Hand-over after the visit to the fruit growers' co-operative

Their rows lie on terraces where a tractor is too wide and can tip, and the driver breathes the mist. They want a tracked air-blast orchard sprayer with a 400 L tank, worked by hand-held radio control, so that the operator can stand clear. We expect to sell 300 a year.

What they need:

- **Size:** at most 2.2 m long and 1.1 m wide, for the rows and their trailer bed. At most 1.25 m high, to pass under the branches.
- **Mass:** under 700 kg with the tank empty, for the same trailer.
- **Ground:** wet soil and loose stones. Mean ground pressure at most 40 kPa with a full tank, and 110 mm clear between the tracks on hard ground.
- **Driving:** 2.5 km/h with a full tank, on slopes of 15 degrees up, down and across. It turns on the spot at the row's end. If the radio signal is lost it must stop and stay put.
- **Spraying:** at least 16 L/min in all at 20 bar, reaching 5 m to each side. Either side can be shut off from the handset. The spray lines must stand 35 bar.
- **Working day:** there is no mains supply. At least an hour of work between refuels or recharges, then back at work within ten minutes.
- **Surroundings:** copper and sulphur sprays, rain, mud and a daily wash-down.
- **Safety:** everything that turns is guarded against fingers, as ISO 4254-1 asks. A bystander can stop the machine from the front or from the rear.
- **Cost:** growers will pay about 9,000 dollars, so we should build it for about 6,000.

How it is powered, driven and made is open.

**Design reasoning**

## What a full tank on 15 degrees asks

I estimate 560 kg dry. A piece-by-piece sum reaches 594 kg, so I size the drive for 994 kg full.

- Slope: 994 × 9.81 × sin 15° = 2,520 N. With 10 % rolling resistance that makes 1,730 N a track.
- Turning on the spot: with 0.6 sideways friction, 0.6 × 9,750 N × 0.8 m / (4 × 0.78 m), plus rolling, gives about 2,000 N a track.
- Ground pressure: 9,750 N over two tracks of 180 × 800 mm is 34 kPa.

## Power without a mains socket

Fan, pump and tracks need about 8 kW together.

| Option | For | Against |
|---|---|---|
| Batteries only | quiet | an hour takes about 8 kWh, over 200 kg of lead-acid, and recharging takes hours |
| Engine with hydrostatic tracks | strong | two pump and motor sets, a cooler and actuators for the radio strain the cost aim |
| **Engine, belts to fan and pump, generator to electric tracks** | refuels in minutes; radio steers the motors directly; spring brakes hold without power | two energy conversions |

I take the third, with a 10 kW petrol engine. Fan 3.6, pump 1.6 and generator 3.1 kW make 8.3 kW. With the fan on, the rectifier is held to 50 A at 48 V. On a full 15 degree climb the tracks draw 63 A, so four 12 V batteries in series add the other 13 A, and cover the peaks.

## Fitting it into 2.2 m

The engine set is about half a metre long. Between tank and fan it would push the machine to about 2.5 m, so it lies under the tank, between the tracks, with its shaft to the rear. The fan overhangs the rear, and batteries and controls balance it in front.

The tank is 900 mm wide and 467 mm high, and holds about 415 L to the brim. A moulded polyethylene tank needs a costly mould and would sit over a hot engine. I weld it from stainless sheet, 2 mm thick with a 3 mm floor.

The carburettor stands about 105 mm below the fuel tap on the level, but about 40 mm above it on a 15 degree climb. The engine therefore gets a pulse fuel pump.

## Track drives that stay out of the mud

A gear motor on the sprocket's own axis is simplest, but it would hang just above the belly and its bearings would carry the track. I set each motor 103 mm higher and drive down by a 16B chain in a shared oil bath. Two flange bearings straddle the sprocket. The bath's floor is 6 mm thick, level with the cross members and ramped at both ends.

| Axis | Needs | Has |
|---|---|---|
| Each track, 15° climb | 1,730 N × 0.1146 m = 198 N·m | 7.2 N·m × 28 × 1.2 × 0.9 = 218 continuous, 345 peak |
| Each track, spot turn | about 230 N·m | 345 peak |
| Fan shaft, 2,400 r/min | 5.2 kW = 21 N·m, or 14 at the engine | 60 N·m clutch; the single SPA belt works near the usual limit for its section, so its life is to be tested |
| Pump, 1,080 r/min | 14 N·m | SPA-size link belt, 90 to 200 mm pulleys; its rating for 1.6 kW is to be confirmed |

At peak the chain pulls 345 / 0.0491 = 7.0 kN, an eighth of its breaking load. The half shaft's weakest section is the end of its 27 mm square: 104 MPa bending and 85 MPa shear, 180 MPa combined, against a yield of 370 for quenched and tempered C45. Fatigue at the square's sharp shoulder, where bending reverses every turn, must still be worked out. The chain loads the inner bearing with 7.0 × 435 / 384 = 7.9 kN and the track adds up to about 1 kN, against 15 kN static. The gearhead's output bearings are specified for 7 kN of side load, which leaves no margin; the maker must confirm it 40 mm from the flange.

Five road wheels a side run on sealed bearings behind dirt collars. An M16 screw pushes the idler up to 15 mm rearward to tighten the track; backed off, it lets the idler 40 mm forward.

## Air and liquid

One axial fan serves both sides. Two blowers with spouts would double the drives. Eight blades, 580 mm across, run in a 600 mm duct. A spun cone turns the air out through a 97 mm slot and carries the rear bearing. Through an open slot a hand would reach the blades, so the housing's ring plate runs on inward to the cone as a grille with 9 mm slots. It lies between fan and nozzles, where no spray strikes it.

Three 28 mm plungers with 20 mm stroke sweep 37 cm³ a turn, or 40 L/min. At 20 bar ten nozzles with 1.2 mm discs take 10 × 1.13 mm² × 63 m/s × 0.45 = 19 L/min, where 0.45 is an assumed flow coefficient. The surplus stirs the tank through eight jets. Each side has its own solenoid valve.

The suction line has 19 to 20 mm bores, narrowed to 16 mm in the hose barbs and 15 mm in the pump's inlet. At 35 bar the manifold's 16 mm inner wall sees 3.5 × 16² / (2 × 2²) = 112 MPa of bending, which 304 bears.

## Making 300 a year

The cost aim rules out press tools for the structure. Flat blanks, bends and sawn stock tube carry it, and engine, tracks, pump and bearings are bought.

| Family | Material | Process | What it asks of the shape |
|---|---|---|---|
| Track side plates, chain case plates | S355, 6 mm | laser | open slots, so that the road wheels' axles enter from below |
| Chassis, deck, skid | S235 tube, 30 and 40 mm | saw, weld | sleeves where bolts cross a tube |
| Guards, stands, panels | S235, 2 to 4 mm | laser, brake | straight bends |
| Tank and wetted pipes | 304 | laser, roll, bend, TIG | two rolled shoulders |
| Road wheels, idlers | cast iron | sand cast, turned | cores for bores and waists |
| Shafts, drive hubs, chain wheels | C45 | turned, milled | shoulders, keys and a square |
| Blades, 2,400 a year | PA6-GF30 | moulded | 4.4 mm thick, tapering to 3 |
| Cone | DC01 | spun | round, no undercut |

## Wiring, hoses and stopping

The heavy 48 V cables run inboard of the side panels. One conduit on the left rail serves the pump bay. Pressure hoses have crimped swivel ends, and suction hoses are clipped on barbs.

Two stop buttons, one front and one rear, drop the motor supply, clutch, valves and engine. On loss of signal the controller is to do the same. The spring brakes then hold 2 × 8 N·m × 33.6 / 0.1146 m = 4,690 N against 2,520 N.

## Building and servicing

1. Weld and paint the carrier; fit wheels and track drives.
2. Lower the engine set, built on its cradle, onto four rubber mounts.
3. Add controls and batteries.
4. Build fan and pump bay on the skid, then bolt the skid down with six M10 bolts.
5. Fit the tracks, belt and hood, strap down the tank, and connect the hoses.

Beside the engine the right side stays open for oil, plug and air cleaner. A gear motor comes out through a side hatch, but only with that track off and the chain opened. The fan's rear bearing is greased with the intake guard and the impeller off.

## Check against the brief

| Target | Verdict |
|---|---|
| 2.2 × 1.1 × 1.25 m | met: 1.996 × 0.98 × 1.093 m |
| 400 L | met: about 415 L brimful, which leaves only 4 % for foam |
| Under 700 kg dry | met by estimate: 560 to 594 kg |
| 40 kPa mean | met: 34 kPa; the front of the tracks presses harder when the tank is full |
| 110 mm clear | met: 125 mm under the engine bolts |
| 2.5 km/h | 2,000 / 33.6 r/min × 0.72 m = 2.6 km/h; that leaves only 3 % for the tracks' slip, so the speed on a full 15° climb is to be tested |
| 15° climb, full | not yet shown: 7.2 × 28 × 1.2 × 0.9 = 218 N·m continuous against 198, where a 25:1 gearhead's 194 would miss by 2 %; rolling resistance and drive losses are assumed and must be measured; heating on long climbs is to be tested. The drivers' current limit is set to 53 of their 60 A, which keeps the peak at 345 |
| 15° down, full | to be tested: (2,520 − 940) N × 0.71 m/s = 1.1 kW at the tracks, less losses, goes to a 1.2 kW brake resistor; the controller must hold that speed, as the motors' 3.9 km/h would make it 1.7 kW |
| 15° across | met: with all the mass at mid-tank height it tips at 29°. Tipping lengthwise, up or down, isn't shown: it needs the centre of gravity, full and empty |
| Turn on the spot | met for short turns only, above the continuous torque: 230 N·m against 345 peak |
| Stop and hold on signal loss | holding force met; function to be tested |
| 16 L/min at 20 bar | 19 by calculation; the nozzles' flow is to be tested |
| Either side shut off | met: one valve a side |
| 5 m reach | to be tested: the outlet's grille takes about a quarter of the air's passage |
| 35 bar | to be tested: the manifold bears it by calculation, and hoses and valves are rated for 40 bar, but nozzles and fittings have no stated rating |
| An hour's work, ten-minute refill | met by estimate: 6 L at about 4 L/h, less what the tap can't reach, is 1.3 h; steep climbing with the fan on must stay a small part of it, as it draws 13 A from 20 Ah batteries |
| Sprays, mud, wash-down | stainless, brass and plastic liquid parts, paint and sealed bearings; to be tested. The generator is an open type and needs a splash cover or a sealed replacement |
| Finger guards | missed: the track sprockets, idlers, road wheels, carrier rollers and the fan belt's lower part under the deck are open. The engine's cooling fan turns 8 mm behind the face of 7 mm slots, too close by the distances below; its screen must move out or get finer slots. The sprockets and all these wheels and rollers need covers that let mud out; how large their openings can be before a finger reaches a moving part, and whether wet soil leaves through them, must be worked out and tried. The belt's lower part needs a guard that clears the clutch and its leads, allows for the engine's rocking and lets the belt be changed. The fan is guarded: ISO 13857 asks for 20 mm behind slots of up to 8 mm, and 80 mm behind slots of up to 10 mm. The intake guard's 7.8 mm gaps lie 32 mm from the blades, as 20 mm would leave nothing for the wires' give, which is to be tested; the outlet's 9 mm slots lie about 90 mm from them |
| Stop from front or rear | met: the rear button faces rearward on the rear face of the fan housing, beside the intake; ahead of the housing it would be reached only over it or from the side |
| 6,000 dollars | not costed; stock tube, flat sheet and bought units serve it, but prices and labour must be added up before release |

Other weak spots: the fan has no brake and coasts after a stop; its run-down must be timed to settle whether it needs one. The plates keep only 3 mm between the drive bearings' spigot holes and their bolt holes; the stress there at peak load is to be calculated.

The model that follows has neither covers for the sprockets and wheels, nor a safe engine screen, nor the guard for the belt's lower part, nor a generator protected from splashes; all must be in before I release it.

design.py (build123d, millimetres) builds the pieces and their assembly, and ends with product, the parts list, where each made piece names the folder of its shop programs. Its other words: bodies: what moves as one, the first standing still; joins: how the copies of a body hold; joints: a tree, each at 0 in the pose drawn; stops: copies that meet at the end of a range; loops: pins that close a linkage; couples: gears, screws, belts and cables; cables: drawn only; order: each copy with the way it comes from, and how far; show: about six seconds of the product at work; beside: lies by the product; carries: the load of its use; yearly: how many are made in a year; spec: the ratings, loads, sizes and flows of such a product; drives: what moves each axis; tools: tool points with their payload. Part 1 of 6:

FILE: design.py
"""Tracked radio-controlled orchard air-blast sprayer, 400 L.

x runs to the machine's right, y forward from the rear of the deck, z up from the ground.
Of each pair the first copy is the left one.
"""
import functools
from math import acos, atan2, cos, degrees, hypot, pi, radians, sin, tan

from build123d import *


RIGHT, LEFT, FRONT, REAR, UP, DOWN = (1, 0, 0), (-1, 0, 0), (0, 1, 0), (0, -1, 0), (0, 0, 1), (0, 0, -1)
SIDES = (-1, 1)
CUT = Mode.SUBTRACT

# Stock sections: width, height, wall, corner radius
TUBE_20, TUBE_30, TUBE_40, TUBE_40_30 = (20, 20, 2, 3), (30, 30, 3, 4), (40, 40, 3, 5), (40, 30, 3, 4)
TENSION_TUBE = (60, 40, 4, 6)
BUSH_D, TAPPED_D, WELD_CHAMFER = 16, 14, 1.5  # sleeves welded into the tubes: plain for M10 bolts, tapped for M8 screws
CLEAR = {4: 4.5, 5: 5.5, 6: 6.6, 8: 9, 10: 11, 12: 13.5, 16: 17}  # clearance holes
CLINCH = {3: 4.2, 5: 6.4, 6: 8.7}  # holes for clinch nuts and standoffs
HEX = {6: (10, 4, 5.2, 7), 8: (13, 5.3, 6.8, 9.2), 10: (16, 6.4, 8.4, 11.4), 12: (18, 7.5, 10.8, 14.4), 16: (24, 10, 14.8, 19.6)}  # flats, head, nut, lock nut

# Track, 180 x 72 x 41
TRACK_X, TRACK_W, TRACK_PITCH, TRACK_LINKS = 390, 180, 72, 41
CARCASS, LUG_H, CORD, GUIDE_H, LUG_GROOVES = 17, 18, 9, 25, range(22, 75, 10)
AXLE_Z, IDLER_Y, SPROCKET_Y = 202, 136, 1235
SPROCKET_TEETH, SPROCKET_T = 10, 20
SPROCKET_R = SPROCKET_TEETH * TRACK_PITCH / (2 * pi) - CORD
IDLER_R, IDLER_RIM, IDLER_WEB, IDLER_HUB_R = 110, 22, 8, 32
WHEEL_R, WHEEL_W, WHEEL_GAP, WHEEL_WAIST_R, WHEEL_DISH, WHEEL_LIP = 77, 84, 48, 29, 2.5, 5
WHEEL_Z = WHEEL_R + CARCASS + LUG_H
WHEEL_PITCH = 200
WHEEL_YS = [310 + WHEEL_PITCH * k for k in range(5)]
ROLLER_R, ROLLER_W, ROLLER_Y, ROLLER_Z, ROLLER_OUT, ROLLER_SPACER = 33, 24, 752, 277, 64, 6
WHEEL_BEARING, ROLLER_BEARING = (20, 28.6, 47, 14), (12, 18.4, 32, 10)  # 6204-2RS and 6201-2RS: bore, inner ring, outside, width
WHEEL_BORE, ROLLER_BORE, SEAT_PRESS = 40, 26, 0.02  # the outer rings turn under load: N7 seats
AXLE_D, AXLE_L, AXLE_THREAD, AXLE_FLATS, COLLAR_D, COLLAR_L = 25, 162, 16, 16.6, 50, 10.5
AXLE_SLIP = 0.02  # the inner rings stand still: they slide on, and the axle's nuts clamp them

# Track frame
PLATE_T, FRAME_IN = 6, 50
FRAME_OUT = FRAME_IN + PLATE_T
FRAME_TOP, FRAME_FOOT, FRAME_TAIL, NOTCH_Z = 218, 78, 92, 133
STRIP_Y = (300, 985)
SLOT_W, SLOT_END = CLEAR[AXLE_THREAD], WHEEL_BEARING[0] / 2 + 0.1  # the axles' slots
TIE_AT, TIE_TUBE = (400, 178), (20, 3)
BRACKET_T, BRACKET_HOLE, SUNK_HEAD = 8, 12.5, 26.9  # the roller's bolt, ISO 10642 M12, lies flush beside the track's guides
ROLLER_BRACKET = ROLLER_OUT - 2 * ROLLER_BEARING[3] - ROLLER_SPACER - BRACKET_T
TENSION_TRAVEL = (-15, 40)  # the idler goes rearward to tighten the track, forward to let it off
FORK_PLAY = 1  # at each cheek; the axle nuts draw the free tails of the side plates in
CHEEK_IN = FRAME_IN - FORK_PLAY - PLATE_T
CROSSHEAD_Y, CROSSHEAD_T, CROSSHEAD_Z = 247, 8, (221, 277)
SLEEVE_Y, SLEEVE_Z = (296, 520), FRAME_TOP + TENSION_TUBE[1] / 2
BAR, BAR_L, ADJUSTER_L, ADJUSTER_OUT = (50, 30, 3), 207, 150, 90
BAR_Y = CROSSHEAD_Y + CROSSHEAD_T
GIB_YS, GIB_L = (313, 395), 35
WHEEL_SEAT = FRAME_IN - COLLAR_L  # outer face of a road wheel's bearing
IDLER_SEAT = CHEEK_IN - COLLAR_L

# Chassis
CROSS_YS, CROSS_Z = (330, 920, 1060), 152
CROSS_L, CROSS_TOP, BELLY_Z = 2 * (TRACK_X - FRAME_OUT), CROSS_Z + TUBE_40[1] / 2, CROSS_Z - TUBE_40[1] / 2
POST_XS, DECK_Z, DECK_W, DECK_L = (270, 252), 400, 960, 1460
DECK_TOP, DECK_X = DECK_Z + TUBE_30[1], (DECK_W - TUBE_30[0]) / 2
DECK_YS = (*CROSS_YS[:2], DECK_L - TUBE_30[0] / 2)  # the cross tubes that the skid is bolted to
HANGER, HANGER_X = (348, 20, 50), -52
RAIL_X, RAIL_Z, RAIL_Y, RAIL_R = DECK_X + 3, 558, (20, DECK_L - 2), 60
RAIL_POST_YS, RAIL_POST_X = (337, 1117), 300
TIE_YS, CONDUIT_D = (433, 660, 824, 1090, 1395), 16
PANEL_X, PANEL_T, PANEL_Y = POST_XS[1] + TUBE_40[0] / 2, 3, (423, 1613)  # 25 clear of the tracks
RIGHT_PANEL_Y = CROSS_YS[1] - TUBE_40[0] / 2  # behind it the right side is open, for the engine's oil, plug and air cleaner
BUMPER_L, BUMPER_ARM_X = 580, 265

# Track drive: 28:1 gearhead and a 12:10 chain, 16B, in an oil bath that both sides share and that hangs no lower than the cross members
CASE_X, CASE_Y, CASE_Z, BAND_T, BAND_R = 56, (938, 1360), (BELLY_Z, 378), 6, 8
CASE_RAMP, CASE_LIP, BAND_LIFT = 30, 5, 4  # the floor slopes up at both ends; the plates stand out beyond the band for its fillet welds
SHAFT_D, SHAFT_BODY, SHAFT_X, SHAFT_SHOULDERS = 35, 40, (8, 484), (CASE_X + 42, 436)
SQUARE, SQUARE_R, SQUARE_END, POCKET = 27, 2, CASE_X, (8.5, 2)  # the shaft's inner end drives by a square, with a pocket for the set screw
KEY_12, KEY_10 = (12, 8, 80, 3.3), (10, 8, 36, 3.3)  # key: width, height, length, depth in the hub (DIN 6885)
SPACER_PIPE, END_PLAY = (48.3, 3.6), 0.4
SHIMS = (40, 50, 3)  # DIN 988; the pack is made up to 0 to 6 on each frame, so that the end play is left
HUB_SPIGOT, HUB_FLANGE, HUB_PCD = 56, 104, 84
HUB_L, HUB_BOSS, HUB_FLANGE_T, CHAIN_HUB_NOSE, CHAIN_HUB_R = 95, 66, 12, 50, 0.8
TRACK_HUB_X = TRACK_X + FRAME_IN - HUB_L
UCFC207, UCFC206 = (35, 135, 110, 90, 12, 47), (30, 125, 100, 80, 10, 41)  # bore, flange, bolt circle, spigot, bolt, inner ring
FLANGE_T, BEARING_SPIN, LOCK_Z, SPIGOT_PLAY = 11, 30, 31, 0.4
CHAIN_PITCH, CHAIN_LINKS, CHAIN_ROLLER, CHAIN_TEETH, PINION_TEETH, GEAR_RATIO = 25.4, 28, 15.88, 12, 10, 28
CHAIN_INSIDE, CHAIN_PLATE, CHAIN_PIN = 17.02, (21, 4), 36.1
CHAIN_T, CHAIN_X, TOOTH_SEAT, TOOTH_FLANK, TOOTH_TIP, TOOTH_BEVEL = 16, 22, 8.15, 28, 4, (8, 2.5)  # ISO 606; the bevel leads the chain onto the teeth
PINION_BORE, PINION_HUB_D, PINION_SCREW_Z = 32, 55, 21.5
CHAIN_HUB_X = CHAIN_X - CHAIN_T / 2
MOTOR_Y, MOTOR_Z, MOTOR_PILOT, MOTOR_BOLTS, MOTOR_FLANGE = 1045.5, 305, 90, 106, 12
MOTOR_SLOT, NUT_PLATE = (-18.5, 1.5), (160, 124, 10)  # the gear motor slides rearward with its nut plate, to tighten its chain
MOTOR_SLOT_Y = MOTOR_Y + sum(MOTOR_SLOT) / 2
CASE_RIM, CASE_OPENING, COVER_T, CASE_GASKET_T = (2 * CASE_X + 44, CASE_Y[1] - CASE_Y[0] + 2 * CASE_LIP), (2 * CASE_X - 4, 404), 3, 2
COVER_SPOTS = [(side * (CASE_X + 14), 95 * k) for side in SIDES for k in range(-2, 3)]
WINDOW_AT, WINDOW_D, WINDOW_PCD, WINDOW_COVER_D = (1168, 306), 64, 84, 100  # here the slack of the chain's upper run is felt
OIL_SOCKET, OIL_PORT_D, OIL_SOCKET_ZS = (28, 16), 20, (220, 335)  # filler and breather
OIL_DRAIN_AT, OIL_LEVEL_AT = (1165, 145), (1140, 166)  # both plugs lie sheltered between bearing flange and cross member; filled to the upper one, the bath holds 0.4 L

# Engine, 459 cm3, its generator and its belt
CRANK_X, CRANK_Y, CRANK_HEIGHT, CRANK_D = -60, 580, 133, 25.4
TRAY_T, TRAY_W, TRAY_Y, ENGINE_FEET = 4, 256, (364, 875), [(x, y) for x in (-98, 98) for y in (43, 146)]
MOUNT_D, MOUNT_H, MOUNT_STUD, MOUNT_X, MOUNT_YS = 40, 30, 18, 154, (400, 850)  # on four rubber mounts the set rocks at 15 Hz, a quarter of its speed
TRAY_Z = BELLY_Z
BEARER_Y, BEARER_TOP = CROSS_YS[0] + TUBE_40[0] / 2, TRAY_Z + TUBE_30[1]
CRANK_Z = TRAY_Z + TRAY_T + CRANK_HEIGHT
CYLINDER_TILT, SHROUD_Y, CLUTCH_EARS = 25, 250, 176
GENERATOR_D, GENERATOR_L, GENERATOR_PCD, GENERATOR_PILOT = 196, 100, 165.1, 146  # on the engine's SAE J609 B flange
EXHAUST, EXHAUST_BOLTS, SERVO_AT, LEVER_AT, THROTTLE_TURN = (212, 28, 90), 56, (20, 60, 130), (212, 192, 124), 60
FUEL_INLET, FUEL_PUMP_D, FUEL_PUMP_L, FUEL_BARB_D, FUEL_BARB_L = (284, 192, 98), 46, 22, 7, 12  # the engine's pulse pump, beside the carburettor
MUFFLER_X, MUFFLER_Y, MUFFLER_Z = (-112, 78), (280, 352), (184, 320)
MUFFLER_EARS, EAR_T, HEADER_X, HEADER_Z = [(-126, 252), (92, 252)], 10, 140, 346
TAIL_KNEE, TAIL_L, TAIL_DROP, TAIL_D = (-140, 317, 219), 85, 15, 26  # the tail pipe blows rearward and down, out between the tracks
SHIELD_T = 6  # so stiff that the muffler on it doesn't swing with the engine's speed
SHIELD_Y, SHIELD_TOP = TRAY_Y[0] - SHIELD_T, 335  # the heat shield stands between muffler and belt
BELT_Y, BELT_W, BELT_H, BELT_BACK, PULLEY_W = 405, 13, 10, 3, 20  # SPA section; its datum line lies 3 under its back
CLUTCH_PULLEY, FAN_PULLEY = 120, 180
JOCKEY, JOCKEY_AT, JOCKEY_SLOT = 100, (22, 530), (-8, 52)  # on the back of the slack run; the slot takes belts of 1380 to 1428
CRANK_END, END_WASHER_D = 88, 36
PUMP_BELT_Y, DRIVE_PULLEY, PUMP_PULLEY = 90, 90, 200

# Front boxes
BATTERY, BATTERY_FLOOR, DOOR_INSIDE = (77, 181, 170), CROSS_TOP + PANEL_T, PANEL_Y[1] + 2
BATTERY_PAD, BATTERY_PAD_Z, PAD_GAP, BATTERY_STRAP_T = (120, 40, 10), 215, 7, 5  # foam, squeezed by 30 %
BATTERY_Y = DOOR_INSIDE - PAD_GAP - BATTERY[1] / 2
BATTERY_XS = [BATTERY[0] * k for k in range(-2, 3)]
BATTERY_STRAP_X, BATTERY_PAD_XS = 2.5 * BATTERY[0] + PAD_GAP, (-125, 0, 125)
STRAP_FOOT_X = BATTERY_STRAP_X + 36
DOOR_T, DOOR_Y, DOOR_ZS = 2, PANEL_Y[1] - 14, (215, 365)
BOX, BOX_Y, BOX_T, BOX_Z = (380, 128, 100), 1540, 1.5, DECK_Z + PANEL_T
BOX_BOLTS = [(x, y) for x in (-172, 172) for y in (-46, 46)]
GROMMETS, GROMMET_D = [(25, 12), (105, 12)], 44
ENTRIES = [{"left power": (4, 11, 7), "right power": (13, 3, 7), "ground": (-9, -11, 4), "left driver": (-13, 0, 5), "right driver": (-10, 9, 5), "clutch": (-4, -3, 5),
            "servo": (2, -13, 4), "engine": (11, -7, 5)},
           {"battery": (-8, 0, 8), "charge": (8, 6, 8), "12 V": (2, -13, 4), "shunt": (-5, 12, 4), "left brake": (-9, -11, 4), "right brake": (12, -7, 4)}]  # each cable's hole in a grommet: u, v, diameter
GASKET_T, GASKET_GAP, LID_GAP, LID_SKIRT, LID_SCREW_Y, LID_SCREW_Z = 6, 4, 0.5, 30, 45, 85  # foam, squeezed by a third
BOARD, BOARD_AT, BOARD_HOLES, STANDOFF_L = (150, 100, 1.6), (-84, 0), (140, 90), 10
SOCKETS = {"supply": (60, -28), "clutch": (62, -9), "left driver": (60, 11), "right driver": (60, 29), "engine": (36, -17), "servo": (36, 1), "contactor": (32, 18),
           "stop": (34, -36), "receiver": (10, -30), "skid": (-52, 20), "left brake": (4, 27), "right brake": (51, 42)}  # on the board
CONTACTOR_X, FUSE_X, RECEIVER_X, WALL_Z, WALL_SCREWS, SENSE_FUSE_AT = 55, 140, -30, 55, 36, (135, 21)
STOP_AT, AERIAL_AT, ISOLATOR_AT, GLAND_AT = (-20, 32), (-150, 38), (0, 55), (20, 58)
HATCH, HATCH_SCREWS = (160, 140), [(-90, 62), (90, 62)]  # its screws lie above the track
DRIVER_AT, RECTIFIER_AT, DRIVER_SCREWS = (1235, 338), (1367, 253), (130, 70)
RESISTOR, RESISTOR_AT, RESISTOR_SCREWS, RESISTOR_GAP = (450, 107, 45), (650, 272), (340, 60), 15

# Skid and pump bay
SKID_X, SKID_Y, SKID_Z = 360, (4, DECK_L + 8), DECK_TOP + TUBE_30[1] / 2
SKID_TOP = DECK_TOP + TUBE_30[1]
SKID_YS, PAD_T = (29, 365), 8
SKID_BOLT_X, LUG_L, LUG_SLANT, LUG_BORE, LUG_WASHER = 405, 52, 55, 16, (10.5, 25, 4)  # washer DIN 7349
UPRIGHT_X, UPRIGHT_TOP, UPRIGHT_BOLT_ZS = 145, 960, (490, 912)
PUMP_AT, PUMP_FOOT, PUMP_FEET = (-115, 225, 590), 70, (80, 96)
PLUNGER_YS, PLUNGER_D, PLUNGER_L, THROW, ECCENTRIC_D, ROD_L, WRIST_D = (-40, 0, 40), 28, 68, 10, 46, 62, 8  # 37 cm3 a turn, 40 L/min at 1080 r/min
PUMP_STAND_W, STAND_T, STAND_W = 160, 4, 150
STAND_Y, STAND_FLANGE, STAND_TOP, PUMP_SLOT = SKID_YS[1] + TUBE_30[0] / 2, 55, 780, 20
STAND_NUTS, SHAFT_GUARD_Y, SHAFT_GUARD_Z = [(338, 690), (338, 760)], (-22, 348), (675, STAND_TOP + 8)
TROUGH_Z, TROUGH_NUT, GREASE_Y, GREASE_D = (642, 702), (30, 690), 335, 18
PUMP_GUARD_X, PUMP_GUARD_Y, PUMP_GUARD_Z, PUMP_GUARD_BOLT_Y = (-232, -22), (70, 132), (SKID_TOP + 8, 784), 145  # its front stands 5 from the pump
PAN_WALL, PAN_TONGUE, GUARD_GAP = [(2, SKID_TOP), (38, TROUGH_Z[0])], (112, 88, 156), 2  # the tongue's length, and its edges up the wall
FUEL_X, FUEL_YS = 190, (85, 305)
FUEL_TAP, FUEL_TAP_D = (105, 20, 12), 12  # the end of the tap's barb, from the middle of the fuel tank's floor
RUNNER_XS = [PUMP_AT[0] + side * (PUMP_STAND_W - STAND_T) / 2 for side in SIDES]
HOOD_X, HOOD_Y, HOOD_TOP, HOOD_CORNER, HOOD_XS = 130, (350, 438), 818, 50, (-174, -150, 150, 174)
GUARD_T, VALVE_XS = 2, (40, 110)
FILTER_AT, FILTER_R, FILTER_SCREWS = (-315, 133, 868), 36, 24
STATION_AT, STATION_SCREWS = (-354, 590), [(0, -18), (0, 18)]  # the rear stop button, beside the fan's intake

# Tank
TANK_W, TANK_Y, TANK_Z, TANK_R, TANK_T, FLOOR_T = 900, (445, 1430), (SKID_TOP + PAD_T, 935), 165, 2, 3
NOSE_Y, NOSE_Z, BAFFLE_Y = 1545, (652, 752), 860
TANK_STOP, TANK_STOP_X, TANK_STOP_GAP = (60, 58, 6), 230, 2  # the floor's edges lie between four stops on the skid
PAD_YS = (TANK_Y[0] - TANK_STOP_GAP + TUBE_30[0] / 2, DECK_YS[1], TANK_Y[1] + TANK_STOP_GAP - TUBE_30[0] / 2)
FILLER_Y, FILLER_D, NECK_D, NECK_T, NECK_PCD, NECK_SCREWS = 1100, 300, 380, 6, 358, 8
LID_D, LID_THREAD, LID_T, LID_CROWN, BREATHER_D = 340, (324, 4), 3, 33, 32
FILLER_FLANGE_T, FILLER_LEDGE, FILLER_TOP, LID_FOOT = 5, 13, 17, 7
LID_SEAL, FILLER_GASKET, SQUEEZE, STRAINER_RIM = 4, 2.5, 0.2, 1  # rubber, as thick as it is sold
SOCKET_D, SOCKET_L, SOCKET_OUT, G12, G14 = 32, 22, 6, (20.955, 1.814), (13.157, 1.337)  # pipe threads G1/2 and G1/4
OUTLET_AT, RETURN_AT, LEVEL_AT, DRAIN_AT = (785, 494), (-155, 858), (270, 510), (395, 1230)  # the belt hood lifts off past the return's elbow
OUTLET_SOCKET_D, G34, SUCTION_BORE, BARB_BORE = 38, (26.441, 1.814), 20, 16  # the suction line is G3/4 throughout, with barbs for 19 mm hose
PIPE, PIPE_BEND, PICKUP_PIPE, PICKUP_BEND = (18, 1.5), 54, (23, 1.5), 70  # the pipes inside the tank; the pick-up is DN 20, EN 10357
AGITATOR_REACH, AGITATOR_AT, JET_D, JET_YS = 96, (-60, 522), 2.5, [700 + 220 * k for k in range(4)]
SUMP_D, SUMP_DEPTH, SUMP_T, PICKUP_DROP = 130, 36, 2, 50
STRAP_YS, STRAP_BOSS_Z, STRAP_W, STRAP_T = (560, 1385), 494, 25, 3
TANK_BOSS_D, TANK_BOSS_L, TANK_BOSS_HEAD, TANK_BOSS_OUT, TANK_BOSS_TAP, TANK_BOSS_DRILL = 18, 28, 28, 3, 16, 21

# Fan
FAN_Z, FAN_SHAFT_D, FAN_NOSE_D, FAN_SHAFT_Y, KEY_8 = 710, 30, 25, (-269, 430), (8, 7, 28, 3.3)
FAN_SHAFT_TAP, FAN_SHAFT_DRILL = 25, 31
BACK_Y, BACK_T, RING_Y, RING_T, OUTLET_R = -26, 4, -127, 3, 383
OUTLET_FOOT = [(245, 437), (150, 437), (150, 398)]  # x, z of the closed bottom sector
OUTLET_EDGE_Z, OUTLET_FLOOR_T, OUTLET_DRAIN_D = 545, 2, 10
DUCT_D, DUCT_T, RIM_D, RIM_T, RIM_Y = 600, 2, 642, 3, -330  # so long that the intake guard stands 32 from the blades
GRILLE_BORE, GRILLE_PITCH, GRILLE_SLOT, GRILLE_SPOKE = 227.6, 11, 9, 5  # the outlet's finger guard; its bore meets the cone
CONE_T, CONE_TIP_Y, CONE_TIP_R, CONE_BASE_R, CONE_RIM_R = 2, -165, 72, 215, 236
VANE_R, VANE_ANGLES = (255, 370), (82, 98)
NOZZLE_R, NOZZLE_ANGLES, MANIFOLD_END, NIPPLE_ANGLE = 315, [120 + 19.5 * k for k in range(5)], 5, 188
BOSS_D, BOSS_L, PORT_D = 18, 14, 8  # nozzle sockets
DRAIN_BOSS_D = 28  # closes a manifold's lower end
BLADES, BLADE_Y, BLADE_R, BLADE_T, BLADE_LEAD, BLADE_SCREW_RS = 8, -259, 290, (4.4, 3), 610, (35, 53)
BLADE_LEADING, BLADE_TRAILING = [(68, 22), (90, 25), (128, 26), (181, 38), (231, 66)], [(68, -24), (92, -35), (151, -52), (190, -53), (241, -44)]
BLADE_TIP, BLADE_ROOT, BLADE_TWIST = (21, -5), (24, 9), (66, 120)
FAN_HUB_D, FAN_HUB_T, FAN_BOSS, FAN_SPIGOT, CLAMP_T = 126, 14, (50, 42), (44, 13), 10
FAN_HUB_Y = BLADE_Y + BLADE_T[0] / 2
FAN_SHOULDER_Y = FAN_HUB_Y + FAN_BOSS[1]
GUARD_WIRE, GUARD_R, GUARD_PITCH, GUARD_TURNS = 2.2, 45, 10, 25
SPOKES, SPOKE_WIRE, SPOKE_GAP, SPOKE_ANGLE, SPOKE_R, GUARD_DISC = 6, 4, 10.5, 13, (28, 312), (80, 4, 1.5)

TRANSMITTER_AT, TRANSMITTER_TURN = (-680, 640, 45), -35


# ---- Sketch and feature helpers

def outline(*corners):
    """A face through corners (u, v) or (u, v, radius)."""
    with BuildSketch() as sketch:
        Polygon(*[c[:2] for c in corners], align=None)
        for u, v, radius in [c for c in corners if len(c) > 2 and c[2]]:
            fillet(sketch.vertices().sort_by_distance((u, v, 0))[0], radius)
    face = sketch.face()
    return face if face.normal_at().Z > 0 else -face


def folded(corners, t, r):
    """The section of a folded sheet: one face runs through the corners, the metal lies to its left. A third value is that bend's inner radius."""
    points = [Vector(*c[:2]) for c in corners]
    lefts = [(b - a).normalized().rotate(Axis.Z, 90) for a, b in zip(points, points[1:])]
    near, far = [], []
    for corner, p, m, n in zip(corners, points, lefts[:1] + lefts, lefts + lefts[-1:]):
        q, turn, inner = p + (m + n) * (t / (1 + m.dot(n))), m.cross(n).Z, corner[2] if len(corner) > 2 else r
        near.append((p.X, p.Y, bool(turn) * (inner + t * (turn > 0))))
        far.append((q.X, q.Y, bool(turn) * (inner + t * (turn < 0))))
    return outline(*near, *far[::-1])


def tube_section(stock):
    w, h, wall, r = stock
    with BuildSketch() as sketch:
        RectangleRounded(w, h, r)
        RectangleRounded(w - 2 * wall, h - 2 * wall, r - wall, mode=CUT)
    return sketch.face()


def block(x, y, z, r=0, along=Axis.Z, mode=Mode.ADD):
    """A block between the limits x, y and z, its edges along one axis rounded."""
    with BuildPart() as part:
        with Locations(tuple(sum(limits) / 2 for limits in (x, y, z))):
            Box(*[abs(b - a) for a, b in (x, y, z)])
        if r:
            fillet(part.edges().filter_by(along), r)
    add(part.part, mode=mode)


def rod(a, b, d, mode=Mode.ADD):
    way = Vector(b) - Vector(a)
    add(Solid.make_cylinder(d / 2, way.length, Plane(a, z_dir=way)), mode=mode)


def hexagon(place, flats, height):
    """A hexagon with turned corners, standing on place."""
    with BuildPart() as part:
        with BuildSketch():
            RegularPolygon(flats / 2, 6, major_radius=False)
        extrude(amount=height)
        edge = flats * 0.06
        turned([(0, 0), (flats / 2, 0), (flats * 0.6, edge), (flats * 0.6, height - edge), (flats / 2, height), (0, height)], mode=Mode.INTERSECT)
    add(part.part.moved(place))


def turned(profile, place=Location(), mode=Mode.ADD):
    """Revolves corners (r, z) about the z axis of place."""
    add(Solid.revolve(Plane.XZ * outline(*profile), 360, Axis.Z).moved(place), mode=mode)


def holes(points, d, plane=Plane.XY, depth=None):
    """Holes square to plane: right through, or so deep under it."""
    with BuildSketch(plane) as sketch:
        with Locations(*points):
            Circle(d / 2)
    extrude(sketch.sketch, -(depth or 2000), both=not depth, mode=CUT)


def both_ends(half):
    """A turned profile that is symmetric about z = 0, from its upper half."""
    return half + [(r, -z, *rest) for r, z, *rest in half[::-1]]


def polar(r, angle):
    return r * cos(radians(angle)), r * sin(radians(angle))


def circle_of(diameter, count, start=45):
    return [polar(diameter / 2, start + 360 * k / count) for k in range(count)]


def grid(w, h, u=0, v=0):
    return [(u + a * w / 2, v + b * h / 2) for a in SIDES for b in SIDES]


def at(x, y, z, way=UP, spin=0):
    """A place whose z points along way; its x is the machine's y if way lies across, else the machine's x."""
    return Plane((x, y, z), x_dir=FRONT if way[0] else RIGHT, z_dir=way).location * Rot(0, 0, spin)


def across(side, x, y, z, out=1, spin=0):
    """A place x from the middle on that side, whose z points outward (or inward); spin is as seen from the right."""
    return at(side * x, y, z, (side * out, 0, 0), spin * side * out)


def behind(places, grip):
    """Where the nuts sit for screws at these places."""
    return [place * Pos(0, 0, -grip) * Rot(180, 0, 0) for place in places]


def copies(piece, places):
    return [place * piece for place in places]


def bent(points, radius):
    """A line through points, with arcs at its corners."""
    with BuildLine() as path:
        FilletPolyline(*points, radius=radius)
    return path.wire()


# ---- Tracks, chains and belts run anticlockwise round wheels (u, v, radius); a wheel outside the loop has a negative radius

def wraps(wheels):
    """For each wheel, the angle at which the loop meets it and the angle that it wraps."""
    leaves = [degrees(atan2(q - v, p - u) - acos((r - s) / hypot(p - u, q - v))) for (u, v, r), (p, q, s) in zip(wheels, wheels[1:] + wheels[:1])]
    return [(a, (b - a + 1e-6) % 360 - 1e-6 - 360 * (wheel[2] < 0)) for a, b, wheel in zip(leaves[-1:] + leaves[:-1], leaves, wheels)]


def loop(wheels, grow):
    """The line that runs so far outside the wheels, as edges in order."""
    ends = [[Vector(u, v) + Vector(*polar(r + grow, a + f * wrap)) for f in (0, 0.5, 1)] for (u, v, r), (a, wrap) in zip(wheels, wraps(wheels))]
    return [edge for arc, following in zip(ends, ends[1:] + ends[:1]) for edge in (Edge.make_three_point_arc(*arc), Edge.make_line(arc[2], following[0]))]


def band(wheels, inner, outer):
    return Face(Wire(loop(wheels, outer)), [Wire(loop(wheels, inner))])


def links(wheels, grow, count, shift=0, steps=None):
    """Places at even steps round the loop, x outward, counted from the front of the first wheel; steps: their lengths on each arc and run, where these differ."""
    edges, places = loop(wheels, grow), []
    steps = steps or [1] * len(edges)
    spans = [edge.length / step for edge, step in zip(edges, steps)]
    start = radians(-wraps(wheels)[0][0] % 360) * (wheels[0][2] + grow) / steps[0]
    for k in range(count):
        run = (start + (k + shift) * sum(spans) / count) % sum(spans)
        for edge, span in zip(edges, spans):
            if run <= span:
                break
            run -= span
        way = edge.tangent_at(run / span)
        places.append(Pos(edge.position_at(run / span)) * Rot(0, 0, degrees(atan2(-way.X, way.Y))) * Pos(-grow, 0, 0))
    return places


def pitch_radius(teeth):
    return CHAIN_PITCH / 2 / sin(pi / teeth)


TRACK_WHEELS = [(SPROCKET_Y, AXLE_Z, SPROCKET_R), (ROLLER_Y, ROLLER_Z, ROLLER_R), (IDLER_Y, AXLE_Z, IDLER_R), (WHEEL_YS[0], WHEEL_Z, WHEEL_R), (WHEEL_YS[-1], WHEEL_Z, WHEEL_R)]
CHAIN_WHEELS = [(SPROCKET_Y, AXLE_Z, pitch_radius(CHAIN_TEETH)), (MOTOR_Y, MOTOR_Z, pitch_radius(PINION_TEETH))]
CHAIN_ROLLERS = links(CHAIN_WHEELS, 0, CHAIN_LINKS, steps=[step for teeth in (CHAIN_TEETH, PINION_TEETH) for step in (2 * pi * pitch_radius(teeth) / teeth, CHAIN_PITCH)])
FAN_BELT = [(0, FAN_Z, FAN_PULLEY / 2), (CRANK_X, CRANK_Z, CLUTCH_PULLEY / 2), (*JOCKEY_AT, -JOCKEY / 2 - BELT_BACK)]
PUMP_BELT = [(0, FAN_Z, DRIVE_PULLEY / 2), (PUMP_AT[0], PUMP_AT[2], PUMP_PULLEY / 2)]


# ---- Track frames: plates are drawn as seen from the right, in (y, z)

def make_side_plate():
    lobes = []
    for y in WHEEL_YS:
        lobes += [(y - 48, FRAME_FOOT, 25), (y + 48, FRAME_FOOT, 25), (y + WHEEL_PITCH / 2, NOTCH_Z + 9, 20)]
    lobes[0] = (WHEEL_YS[0] - 22, FRAME_FOOT, 25)
    nose = UCFC207[1] / 2 + 2
    with BuildPart() as part:
        with BuildSketch():
            add(outline((FRAME_TAIL, 232, 6), (FRAME_TAIL, 178, 6), *lobes[:-1], (SPROCKET_Y + 30, AXLE_Z - nose + 7), (SPROCKET_Y - 16, AXLE_Z + nose - 2),
                        (STRIP_Y[1] + 5, FRAME_TOP - 3, 40), (STRIP_Y[0], FRAME_TOP - 3, 40)))
            with Locations((SPROCKET_Y, AXLE_Z)):
                Circle(nose)
                Circle((UCFC207[3] + SPIGOT_PLAY) / 2, mode=CUT)  # spigot of the UCFC207 bearing
                with Locations(*circle_of(UCFC207[2], 4, 45 + BEARING_SPIN)):
                    Circle(CLEAR[12] / 2, mode=CUT)
            with Locations(*[(y, WHEEL_Z + SLOT_END - 50) for y in WHEEL_YS]):
                RectangleRounded(100, SLOT_W, 3, rotation=90, mode=CUT)
            with Locations((IDLER_Y + TENSION_TRAVEL[1] + AXLE_THREAD / 2 - 50, AXLE_Z)):
                SlotOverall(100, SLOT_W, mode=CUT)
            for d, spots in ((CLEAR[12], [TIE_AT]), (20, [(811, 172)]), (CLEAR[8], [(360, 142), (550, 142), (950, 142), (1111, 218), (1160, 150)])):
                with Locations(*spots):
                    Circle(d / 2, mode=CUT)
        extrude(amount=PLATE_T / 2, both=True)
    return part.part


def flat(w, h, t, r=0, bores=(), d=0):
    """A plain plate that lies on z = 0."""
    with BuildPart() as part:
        with BuildSketch():
            RectangleRounded(w, h, r) if r else Rectangle(w, h)
        extrude(amount=t)
        if bores:
            holes(bores, d)
    return part.part


def tube(stock, length, d=0, through_y=(), through_x=()):
    """A length of tube along z, with cross holes at these heights."""
    with BuildPart() as part:
        extrude(tube_section(stock), length)
        for hole in through_y:
            z, size = hole if isinstance(hole, tuple) else (hole, d)
            holes([(0, z)], size, Plane.XZ)
        for hole in through_x:
            z, size = hole if isinstance(hole, tuple) else (hole, d)
            holes([(0, z)], size, Plane.YZ)
    return part.part


def round_tube(d, wall, length):
    with BuildPart() as part:
        with BuildSketch():
            Circle(d / 2)
            Circle(d / 2 - wall, mode=CUT)
        extrude(amount=length)
    return part.part


def make_top_strip():
    return flat(2 * FRAME_IN, STRIP_Y[1] - STRIP_Y[0], PLATE_T)


def make_tie_tube():
    return round_tube(*TIE_TUBE, 2 * FRAME_IN)


def make_roller_bracket():
    with BuildPart() as part:
        extrude(outline((-32, FRAME_TOP - ROLLER_Z), (32, FRAME_TOP - ROLLER_Z), (20, 20, 15), (-20, 20, 15)), BRACKET_T)
        holes([(0, 0)], BRACKET_HOLE)
        turned([(0, 0), (SUNK_HEAD / 2, 0), (0, SUNK_HEAD / 2)], mode=CUT)
    return part.part


def make_tension_tube():
    with BuildPart() as part:
        add(tube(TENSION_TUBE, SLEEVE_Y[1] - SLEEVE_Y[0], CLEAR[12], through_x=[y - SLEEVE_Y[0] for y in GIB_YS]))
    return part.part


def make_tension_cap():
    return flat(TENSION_TUBE[0] - 4, TENSION_TUBE[1] - 4, PLATE_T, 4, [(0, 0)], CLEAR[16])


def make_tension_bar():
    with BuildPart() as part:
        with BuildSketch():
            RectangleRounded(*BAR)
        extrude(amount=BAR_L)
    return part.part


def make_crosshead():
    return flat(2 * CHEEK_IN, CROSSHEAD_Z[1] - CROSSHEAD_Z[0], CROSSHEAD_T)


def make_fork_cheek():
    with BuildPart() as part:
        with BuildSketch():
            add(outline((IDLER_Y - 30, AXLE_Z + 30, 5), (IDLER_Y - 30, AXLE_Z - 24, 5), (IDLER_Y + 40, AXLE_Z - 24, 20), (BAR_Y, CROSSHEAD_Z[0]), (BAR_Y, CROSSHEAD_Z[1]), (CROSSHEAD_Y - 6, CROSSHEAD_Z[1], 10)))
            with Locations((IDLER_Y + SLOT_END - 50, AXLE_Z)):
                RectangleRounded(100, SLOT_W, 3, mode=CUT)
        extrude(amount=PLATE_T / 2, both=True)
    return part.part


# ---- Wheels, turned about z

def bearing_seats(seat):
    """The bore of a wheel, from the mouth of one 6204 seat inward."""
    r, width = (WHEEL_BEARING[2] - SEAT_PRESS) / 2, WHEEL_BEARING[3]
    return [(r + 0.5, seat), (r, seat - 0.5), (r, seat - width), (WHEEL_BORE / 2, seat - width)]


def make_road_wheel():
    rim, gap = WHEEL_W / 2, WHEEL_GAP / 2
    with BuildPart() as part:
        turned(both_ends([(WHEEL_WAIST_R, gap - 2, 6), (WHEEL_R, gap), (WHEEL_R, rim - 1), (WHEEL_R - 1, rim), (WHEEL_R - WHEEL_LIP, rim),
                          (WHEEL_R - WHEEL_LIP - WHEEL_DISH, WHEEL_SEAT), *bearing_seats(WHEEL_SEAT)]))
    return part.part


IDLER_WINDOWS, IDLER_WINDOW_D = circle_of(132, 6, 30), 40


def make_idler():
    with BuildPart() as part:  # web and windows
        turned(both_ends([(IDLER_R, IDLER_RIM / 2 - 2), (IDLER_R - 2, IDLER_RIM / 2), (IDLER_R - 12, IDLER_RIM / 2), (IDLER_R - 14, IDLER_WEB / 2, 4),
                          (IDLER_HUB_R + 1, IDLER_WEB / 2, 6), (IDLER_HUB_R, IDLER_SEAT), *bearing_seats(IDLER_SEAT)]))
        for u, v in IDLER_WINDOWS:
            turned([(0, IDLER_WEB), (IDLER_WINDOW_D / 2 + 0.4, IDLER_WEB), (IDLER_WINDOW_D / 2, 0), (IDLER_WINDOW_D / 2 + 0.4, -IDLER_WEB), (0, -IDLER_WEB)], Pos(u, v), CUT)
    return part.part


FLAT_START = COLLAR_L - 1


def axle_end(seat, step):
    """One end of an axle, from its tip inward: M16 thread, bearing seat and shoulder."""
    r, thread, shoulder, end = (WHEEL_BEARING[0] - AXLE_SLIP) / 2, AXLE_THREAD / 2, seat - WHEEL_BEARING[3], AXLE_L / 2
    return [(0, end), (thread - 1.5, end), (thread, end - 1.5), (thread, step), (r - 0.5, step), (r, step - 0.5), (r, shoulder), (AXLE_D / 2, shoulder)]


WHEEL_AXLE, IDLER_AXLE = axle_end(WHEEL_SEAT, FRAME_OUT - 1), axle_end(IDLER_SEAT, CHEEK_IN + PLATE_T - 1)


def axle(end, seat):
    """Its two flats at each end lie in the slots of the plates."""
    with BuildPart() as part:
        turned(both_ends(end))
        for a in SIDES:
            for b in SIDES:
                block((a * AXLE_FLATS / 2, a * AXLE_D), (-AXLE_D, AXLE_D), (b * (seat + FLAT_START), b * AXLE_L / 2), mode=CUT)
    return part.part


def make_wheel_axle():
    return axle(WHEEL_AXLE, WHEEL_SEAT)


def make_idler_axle():
    return axle(IDLER_AXLE, IDLER_SEAT)


COLLAR = [(WHEEL_BEARING[0] / 2 + 0.1, 0), (13.5, 0), (13.5, 1), (COLLAR_D / 2, 1), (COLLAR_D / 2, 3), (15, 5), (15, COLLAR_L), (WHEEL_BEARING[0] / 2 + 0.1, COLLAR_L)]


def make_dirt_collar():
    with BuildPart() as part:  # bears on the inner ring and shields the bearing's seal
        turned(COLLAR)
    return part.part


ROLLER_SEAT_R, ROLLER_SEAT_L = (ROLLER_BEARING[2] - SEAT_PRESS) / 2, 2 * ROLLER_BEARING[3]
ROLLER_SEAT = [(ROLLER_SEAT_R + 0.5, 0), (ROLLER_SEAT_R, -0.5), (ROLLER_SEAT_R, -ROLLER_SEAT_L), (ROLLER_BORE / 2, -ROLLER_SEAT_L), (ROLLER_BORE / 2, -ROLLER_W)]


def make_carrier_roller():
    with BuildPart() as part:
        turned([(ROLLER_R, -ROLLER_W), (ROLLER_R, -1.5), (ROLLER_R - 1.5, 0), *ROLLER_SEAT])
    return part.part


SPACER_TUBE = (18, 2.5)


def make_roller_spacer():
    return round_tube(*SPACER_TUBE, ROLLER_SPACER)


def make_track():
    """Steel-cored rubber track: staggered, finely grooved lugs outside, sprocket holes down the middle, two rows of guides inside."""
    edge, top = TRACK_W / 2, CARCASS + LUG_H
    with BuildPart() as lug:
        for height, corners in ((CARCASS - 6, [(-8, 14), (-30, 40), (-30, 52), (2, edge - 0.5), (30, edge - 0.5), (24, 52), (24, 14)]),
                                (top, [(0, 16), (-22, 40), (-22, 48), (3, edge - 12), (20, edge - 12), (14, 50), (16, 16)])):
            with BuildSketch(Plane.YZ.offset(height)):
                add(outline(*corners))
        loft(ruled=True)
        extrude(Plane.YZ.offset(top) * outline((-9, 44), (7, 34), (7, 56)), -5, mode=CUT)
        for z in LUG_GROOVES:
            block((top - 1.5, top), (-40, 40), (z - 1.25, z + 1.25), mode=CUT)
    with BuildPart() as guides:
        for side in SIDES:
            for depth, length, width in ((4, 40, 10), (-GUIDE_H, 10, 5)):
                with BuildSketch(Plane.YZ.offset(depth)):
                    with Locations((0, side * 18)):
                        Rectangle(length, width)
            loft(ruled=True)
    with BuildPart() as window:
        block((-8, CARCASS + 4), (-22, 22), (-12, 12))
    windows, cores = (links(TRACK_WHEELS, CORD, TRACK_LINKS, shift) for shift in (0, 0.5))
    with BuildPart() as part:
        extrude(band(TRACK_WHEELS, 0, CARCASS), edge, both=True)
        extrude(band(TRACK_WHEELS, CARCASS - 1, CARCASS + 1.5), 1, both=True)  # mould seam
        add(copies(window.part, windows), mode=CUT)
        add(copies(guides.part, cores) + copies(lug.part, windows) + copies(lug.part.mirror(Plane.XY), cores))
        block((0, DECK_L), (-LUG_H, 0), (-edge, edge), mode=CUT)  # the lugs flatten on the ground
    return part.part


# ---- Chassis

def make_cross_member():
    return tube(TUBE_40, CROSS_L)


def make_post():
    return tube(TUBE_40, DECK_Z - CROSS_TOP)


BUMPER_ARM_Y = (CROSS_YS[2] + TUBE_40[0] / 2, DOOR_INSIDE + DOOR_T)


def make_bumper():
    """Stands ahead of the battery door and the control box, and bears the tracks' whole thrust."""
    return tube(TUBE_40, BUMPER_L)


def make_bumper_arm():
    return tube(TUBE_40_30, BUMPER_ARM_Y[1] - BUMPER_ARM_Y[0])


def make_deck_side():
    return tube(TUBE_30, DECK_L, TAPPED_D, through_x=STRAP_YS)


DECK_CROSS_L = DECK_W - 2 * TUBE_30[0]


def make_deck_end():
    return tube(TUBE_30, DECK_CROSS_L)

def make_deck_cross():
    return tube(TUBE_30, DECK_CROSS_L, BUSH_D, through_y=[DECK_CROSS_L / 2 + side * SKID_BOLT_X for side in SIDES])


def sleeve(d, bore, length):
    """Its chamfers take the welds, which are dressed flush."""
    with BuildPart() as part:
        Cylinder(d / 2, length, align=(Align.CENTER, Align.CENTER, Align.MIN))
        chamfer(part.edges().filter_by(GeomType.CIRCLE), WELD_CHAMFER)
        holes([(0, 0)], bore)
    return part.part


def make_short_sleeve():
    return sleeve(BUSH_D, CLEAR[10], TUBE_30[1])


def make_long_sleeve():
    return sleeve(BUSH_D, CLEAR[10], TUBE_40[0])


def make_tapped_sleeve():
    return sleeve(TAPPED_D, 8, TUBE_30[1])


def make_cable_hanger():
    """Carries the harness under a deck tube."""
    w, length, h = HANGER
    with BuildPart() as part:
        extrude(Plane.XZ * folded([(-w / 2, 0), (-w / 2, -h), (w / 2, -h), (w / 2, 0)], GUARD_T, 2), length / 2, both=True)
    return part.part


def make_engine_bearer():
    return tube(TUBE_30, CROSS_YS[1] - CROSS_YS[0] - TUBE_40[0], TAPPED_D, through_y=[y - BEARER_Y for y in MOUNT_YS])


def make_side_rail():
    path = bent([(0, RAIL_Y[0], DECK_TOP), (0, RAIL_Y[0], RAIL_Z), (0, RAIL_Y[1], RAIL_Z)], RAIL_R)
    with BuildPart() as part:
        sweep(Pos(0, RAIL_Y[0], DECK_TOP) * tube_section(TUBE_20), path)
    return part.part


def make_front_rail():
    return tube(TUBE_20, 2 * RAIL_X - TUBE_20[0])


def make_rail_post():
    return tube(TUBE_20, RAIL_Z - TUBE_20[1] / 2 - DECK_TOP)


def panel(rear_edge):
    with BuildPart() as part:
        with BuildSketch():
            add(outline(*rear_edge, (PANEL_Y[1], CROSS_TOP, 5), (PANEL_Y[1], DECK_Z)))
            with Locations((MOTOR_SLOT_Y, MOTOR_Z)):  # the gear motor goes in here
                RectangleRounded(*HATCH, 14, mode=CUT)
            with Locations((SPROCKET_Y, AXLE_Z - 20)):
                SlotCenterToCenter(40, SHAFT_BODY + 22, rotation=90, mode=CUT)
        extrude(amount=PANEL_T / 2, both=True)
        holes(grid(*DRIVER_SCREWS, *DRIVER_AT), CLEAR[5])
        holes([(DOOR_Y, z) for z in DOOR_ZS], CLINCH[6])
        holes([(MOTOR_SLOT_Y + u, MOTOR_Z + v) for u, v in HATCH_SCREWS], CLINCH[5])
    return part.part


def make_side_panel():
    """The left one, which carries the rectifier in front and the brake resistor behind."""
    with BuildPart() as part:
        add(panel([(PANEL_Y[0], DECK_Z), (PANEL_Y[0], 270, 10), (545, CROSS_TOP, 10)]))
        holes(grid(*DRIVER_SCREWS[::-1], *RECTIFIER_AT), CLEAR[5])
        holes(grid(*RESISTOR_SCREWS, *RESISTOR_AT), CLEAR[6])
    return part.part


def make_right_panel():
    return panel([(RIGHT_PANEL_Y, DECK_Z), (RIGHT_PANEL_Y, CROSS_TOP)])


def make_motor_hatch():
    return flat(HATCH[0] + 40, HATCH[1] + 20, DOOR_T, 8, HATCH_SCREWS, CLEAR[5])


TRAY_RISE, TRAY_EDGE = BEARER_TOP + MOUNT_H - TRAY_Z, MOUNT_X + MOUNT_D / 2


def make_engine_tray():
    """A cradle that hangs between the bearers, its flanges on the rubber mounts."""
    w, (y0, y1) = TRAY_W / 2, [y - CRANK_Y for y in TRAY_Y]
    with BuildPart() as part:
        extrude(Plane.XZ.offset(-y1) * folded([(-TRAY_EDGE, TRAY_RISE), (-w, TRAY_RISE), (-w, 0), (w, 0), (w, TRAY_RISE), (TRAY_EDGE, TRAY_RISE)], TRAY_T, 4), y1 - y0)
        holes(ENGINE_FEET, CLEAR[10])
        holes([(side * MOUNT_X, y - CRANK_Y) for side in SIDES for y in MOUNT_YS], CLEAR[8])
        holes([(0, -100), (0, 230)], 90)  # drains
    return part.part


def make_heat_shield():
    """Closes the cradle's rear end and carries the muffler, which so moves with the engine. Drawn as seen from behind."""
    left, right, ear, shoulder = CRANK_X - TRAY_W / 2, CRANK_X + TRAY_W / 2, MUFFLER_EARS[1][0] + 16, TRAY_Z + TRAY_RISE
    with BuildPart() as part:
        extrude(outline((left, TRAY_Z, 8), (right, TRAY_Z, 8), (right, shoulder, 5), (ear, shoulder, 5), (ear, SHIELD_TOP, 10), (MUFFLER_EARS[0][0] - 24, SHIELD_TOP, 10), (left, shoulder + 10, 20)), SHIELD_T)
        holes(MUFFLER_EARS, CLEAR[8])
    return part.part


def make_battery_tray():
    back, floor = BATTERY_Y - BATTERY[1] / 2 - PANEL_T, BATTERY_FLOOR - PANEL_T
    with BuildPart() as part:
        extrude(Plane.YZ * folded([(back, floor + 140), (back, floor), (PANEL_Y[1], floor)], PANEL_T, 3), PANEL_X, both=True)
        holes([(side * STRAP_FOOT_X, BATTERY_Y) for side in SIDES], CLEAR[8])
    return part.part


def make_shelf():
    with BuildPart() as part:
        block((-PANEL_X - PANEL_T, PANEL_X + PANEL_T), (DECK_L - BOX_Y, PANEL_Y[1] - BOX_Y), (0, PANEL_T))
        holes(BOX_BOLTS, CLEAR[6])
        holes(GROMMETS, GROMMET_D + 12)
    return part.part


def make_battery_door():
    x, y, foot = PANEL_X + PANEL_T + DOOR_T, DOOR_INSIDE + DOOR_T, CROSS_TOP + 4
    with BuildPart() as part:
        extrude(Plane.XY.offset(foot) * folded([(x, DOOR_Y - 12), (x, y), (-x, y), (-x, DOOR_Y - 12)], DOOR_T, 2), DECK_Z - foot)
        holes([(DOOR_Y, z) for z in DOOR_ZS], CLEAR[6], Plane.YZ)
        with BuildSketch(Plane.XZ.offset(-y)):
            with Locations((0, 290)), GridLocations(150, 20, 3, 4):
                SlotOverall(110, 6)
        extrude(amount=DOOR_T, mode=CUT)
    return part.part


def make_battery_pad():
    return flat(*BATTERY_PAD)


def make_battery_strap():
    x, top, foot = BATTERY_STRAP_X, BATTERY[2] + PAD_GAP, STRAP_FOOT_X + 14
    with BuildPart() as part:
        extrude(Plane.XZ * folded([(-foot, 0), (-x, 0), (-x, top), (x, top), (x, 0), (foot, 0)], BATTERY_STRAP_T, 5), BATTERY_PAD[1] / 2, both=True)
        holes([(side * STRAP_FOOT_X, 0) for side in SIDES], CLEAR[8])
    return part.part


# ---- Track drive

CASE_HEEL, CASE_NOSE, RAMP_SLOPE = CROSS_YS[2] + TUBE_40[0] / 2, CASE_Y[1] + CASE_LIP, tan(radians(CASE_RAMP))
RAMP_RUN = (CROSS_TOP - CASE_Z[0]) / RAMP_SLOPE
CASE_FLOOR = [(CASE_HEEL + RAMP_RUN, CASE_Z[0]), (CASE_NOSE - RAMP_RUN, CASE_Z[0])]
WINDOW_SPOTS = circle_of(WINDOW_PCD, 4)


def make_case_plate():
    with BuildPart() as part:
        extrude(outline((CROSS_YS[1] - 15, CROSS_TOP), (CASE_HEEL, CROSS_TOP), *[(y, z, BAND_R + BAND_T) for y, z in CASE_FLOOR], (CASE_NOSE, CROSS_TOP, 10), (CASE_NOSE, CASE_Z[1]),
                        (CASE_Y[0] - CASE_LIP, CASE_Z[1]), (CASE_Y[0] - CASE_LIP, CROSS_TOP + 45, 10)), PLATE_T / 2, both=True)
        with BuildSketch():
            with Locations((MOTOR_SLOT_Y, MOTOR_Z)):
                SlotCenterToCenter(MOTOR_SLOT[1] - MOTOR_SLOT[0], MOTOR_PILOT + 0.6)
                with Locations(*grid(MOTOR_BOLTS, MOTOR_BOLTS)):
                    SlotCenterToCenter(MOTOR_SLOT[1] - MOTOR_SLOT[0], CLEAR[8])
        extrude(amount=PLATE_T, both=True, mode=CUT)
        holes([(SPROCKET_Y, AXLE_Z)], UCFC207[3] + SPIGOT_PLAY)
        holes([(SPROCKET_Y + u, AXLE_Z + v) for u, v in circle_of(UCFC207[2], 4)], CLEAR[12])
        holes([WINDOW_AT], WINDOW_D)
        holes([(WINDOW_AT[0] + u, WINDOW_AT[1] + v) for u, v in WINDOW_SPOTS], 6)
        holes([OIL_DRAIN_AT, OIL_LEVEL_AT], G14[0])
    return part.part


def make_case_band():
    """Welded oil-tight between the plates. Its floor and ramps are the case's skid plate; their seams are dressed flush."""
    (y0, y1), top, ledge = CASE_Y, CASE_Z[1], CROSS_TOP + BAND_LIFT
    corners = [(y0, top), (y0, ledge), (CASE_HEEL - BAND_LIFT / RAMP_SLOPE, ledge), *CASE_FLOOR, (y1, CROSS_TOP - CASE_LIP * RAMP_SLOPE), (y1, top)]
    with BuildPart() as part:
        extrude(Plane.YZ * folded(corners, BAND_T, BAND_R), CASE_X, both=True)
        holes([(0, z) for z in OIL_SOCKET_ZS], OIL_PORT_D, Plane.XZ.offset(BAND_T - y1), BAND_T)
    return part.part


def make_oil_socket():
    d, length = OIL_SOCKET
    return round_tube(d, (d - G12[0]) / 2, length)  # G1/2


def case_frame(t, hole_d):
    with BuildPart() as part:
        with BuildSketch():
            RectangleRounded(*CASE_RIM, 8)
            RectangleRounded(*CASE_OPENING, 6, mode=CUT)
        extrude(amount=t)
        holes(COVER_SPOTS, hole_d)
    return part.part


def make_case_rim():
    """The cover's seat; its tapped holes lie outside the bath."""
    return case_frame(PLATE_T, 6)


def make_case_gasket():
    return case_frame(CASE_GASKET_T, CLEAR[6])


def make_case_cover():
    return flat(*CASE_RIM, COVER_T, 8, COVER_SPOTS, CLEAR[6])


def make_inspection_cover():
    with BuildPart() as part:
        with BuildSketch():
            Circle(WINDOW_COVER_D / 2)
        extrude(amount=COVER_T)
        holes(WINDOW_SPOTS, CLEAR[6])
    return part.part


def make_inspection_gasket():
    with BuildPart() as part:
        add(round_tube(WINDOW_COVER_D, (WINDOW_COVER_D - WINDOW_D) / 2, CASE_GASKET_T))
        holes(WINDOW_SPOTS, CLEAR[6])
    return part.part


def make_case_breather():
    with BuildPart() as part:  # its filter and air holes are drawn closed
        add(make_plug(G12[0], 12, 24))
        turned([(0, 6), (8, 6), (8, 8), (11, 8), (11, 16, 3), (0, 16)])
        rod((0, 0, -12), (0, 0, 12), 8, CUT)
    return part.part


def seat_depth(key):
    return key[1] - key[3] + 0.3


def keyseat(d, key, z0, z1):
    """A round-ended keyseat toward +x, between the ends z0 and z1."""
    with BuildSketch(Plane.YZ.offset(d / 2 - seat_depth(key))) as sketch:
        with Locations((0, (z0 + z1) / 2)):
            SlotOverall(z1 - z0, key[0], rotation=90)
    extrude(sketch.sketch, key[1], mode=CUT)


def keyway(d, key):
    """A hub's bore and its keyway toward +x."""
    holes([(0, 0)], d)
    block((0, d / 2 + key[3]), (-key[0] / 2, key[0] / 2), (-200, 200), mode=CUT)


def make_key(d, key):
    """Parallel key, DIN 6885 A, about the axis of its shaft."""
    width, height, length, _ = key
    with BuildPart() as part:
        with BuildSketch(Plane.YZ.offset(d / 2 - seat_depth(key))):
            SlotOverall(length, width, rotation=90)
        extrude(amount=height)
    return part.part


TRACK_KEY_X, POCKET_X = TRACK_X, SQUARE_END - 8
SLIP, HUB_SLIP, SQUARE_SLIP = 0.02, 0.04, 0.08  # play in bearings, in the sprocket's hub and in the square, taken off the shaft
SQUARE_FLAT = (SQUARE - SQUARE_SLIP) / 2
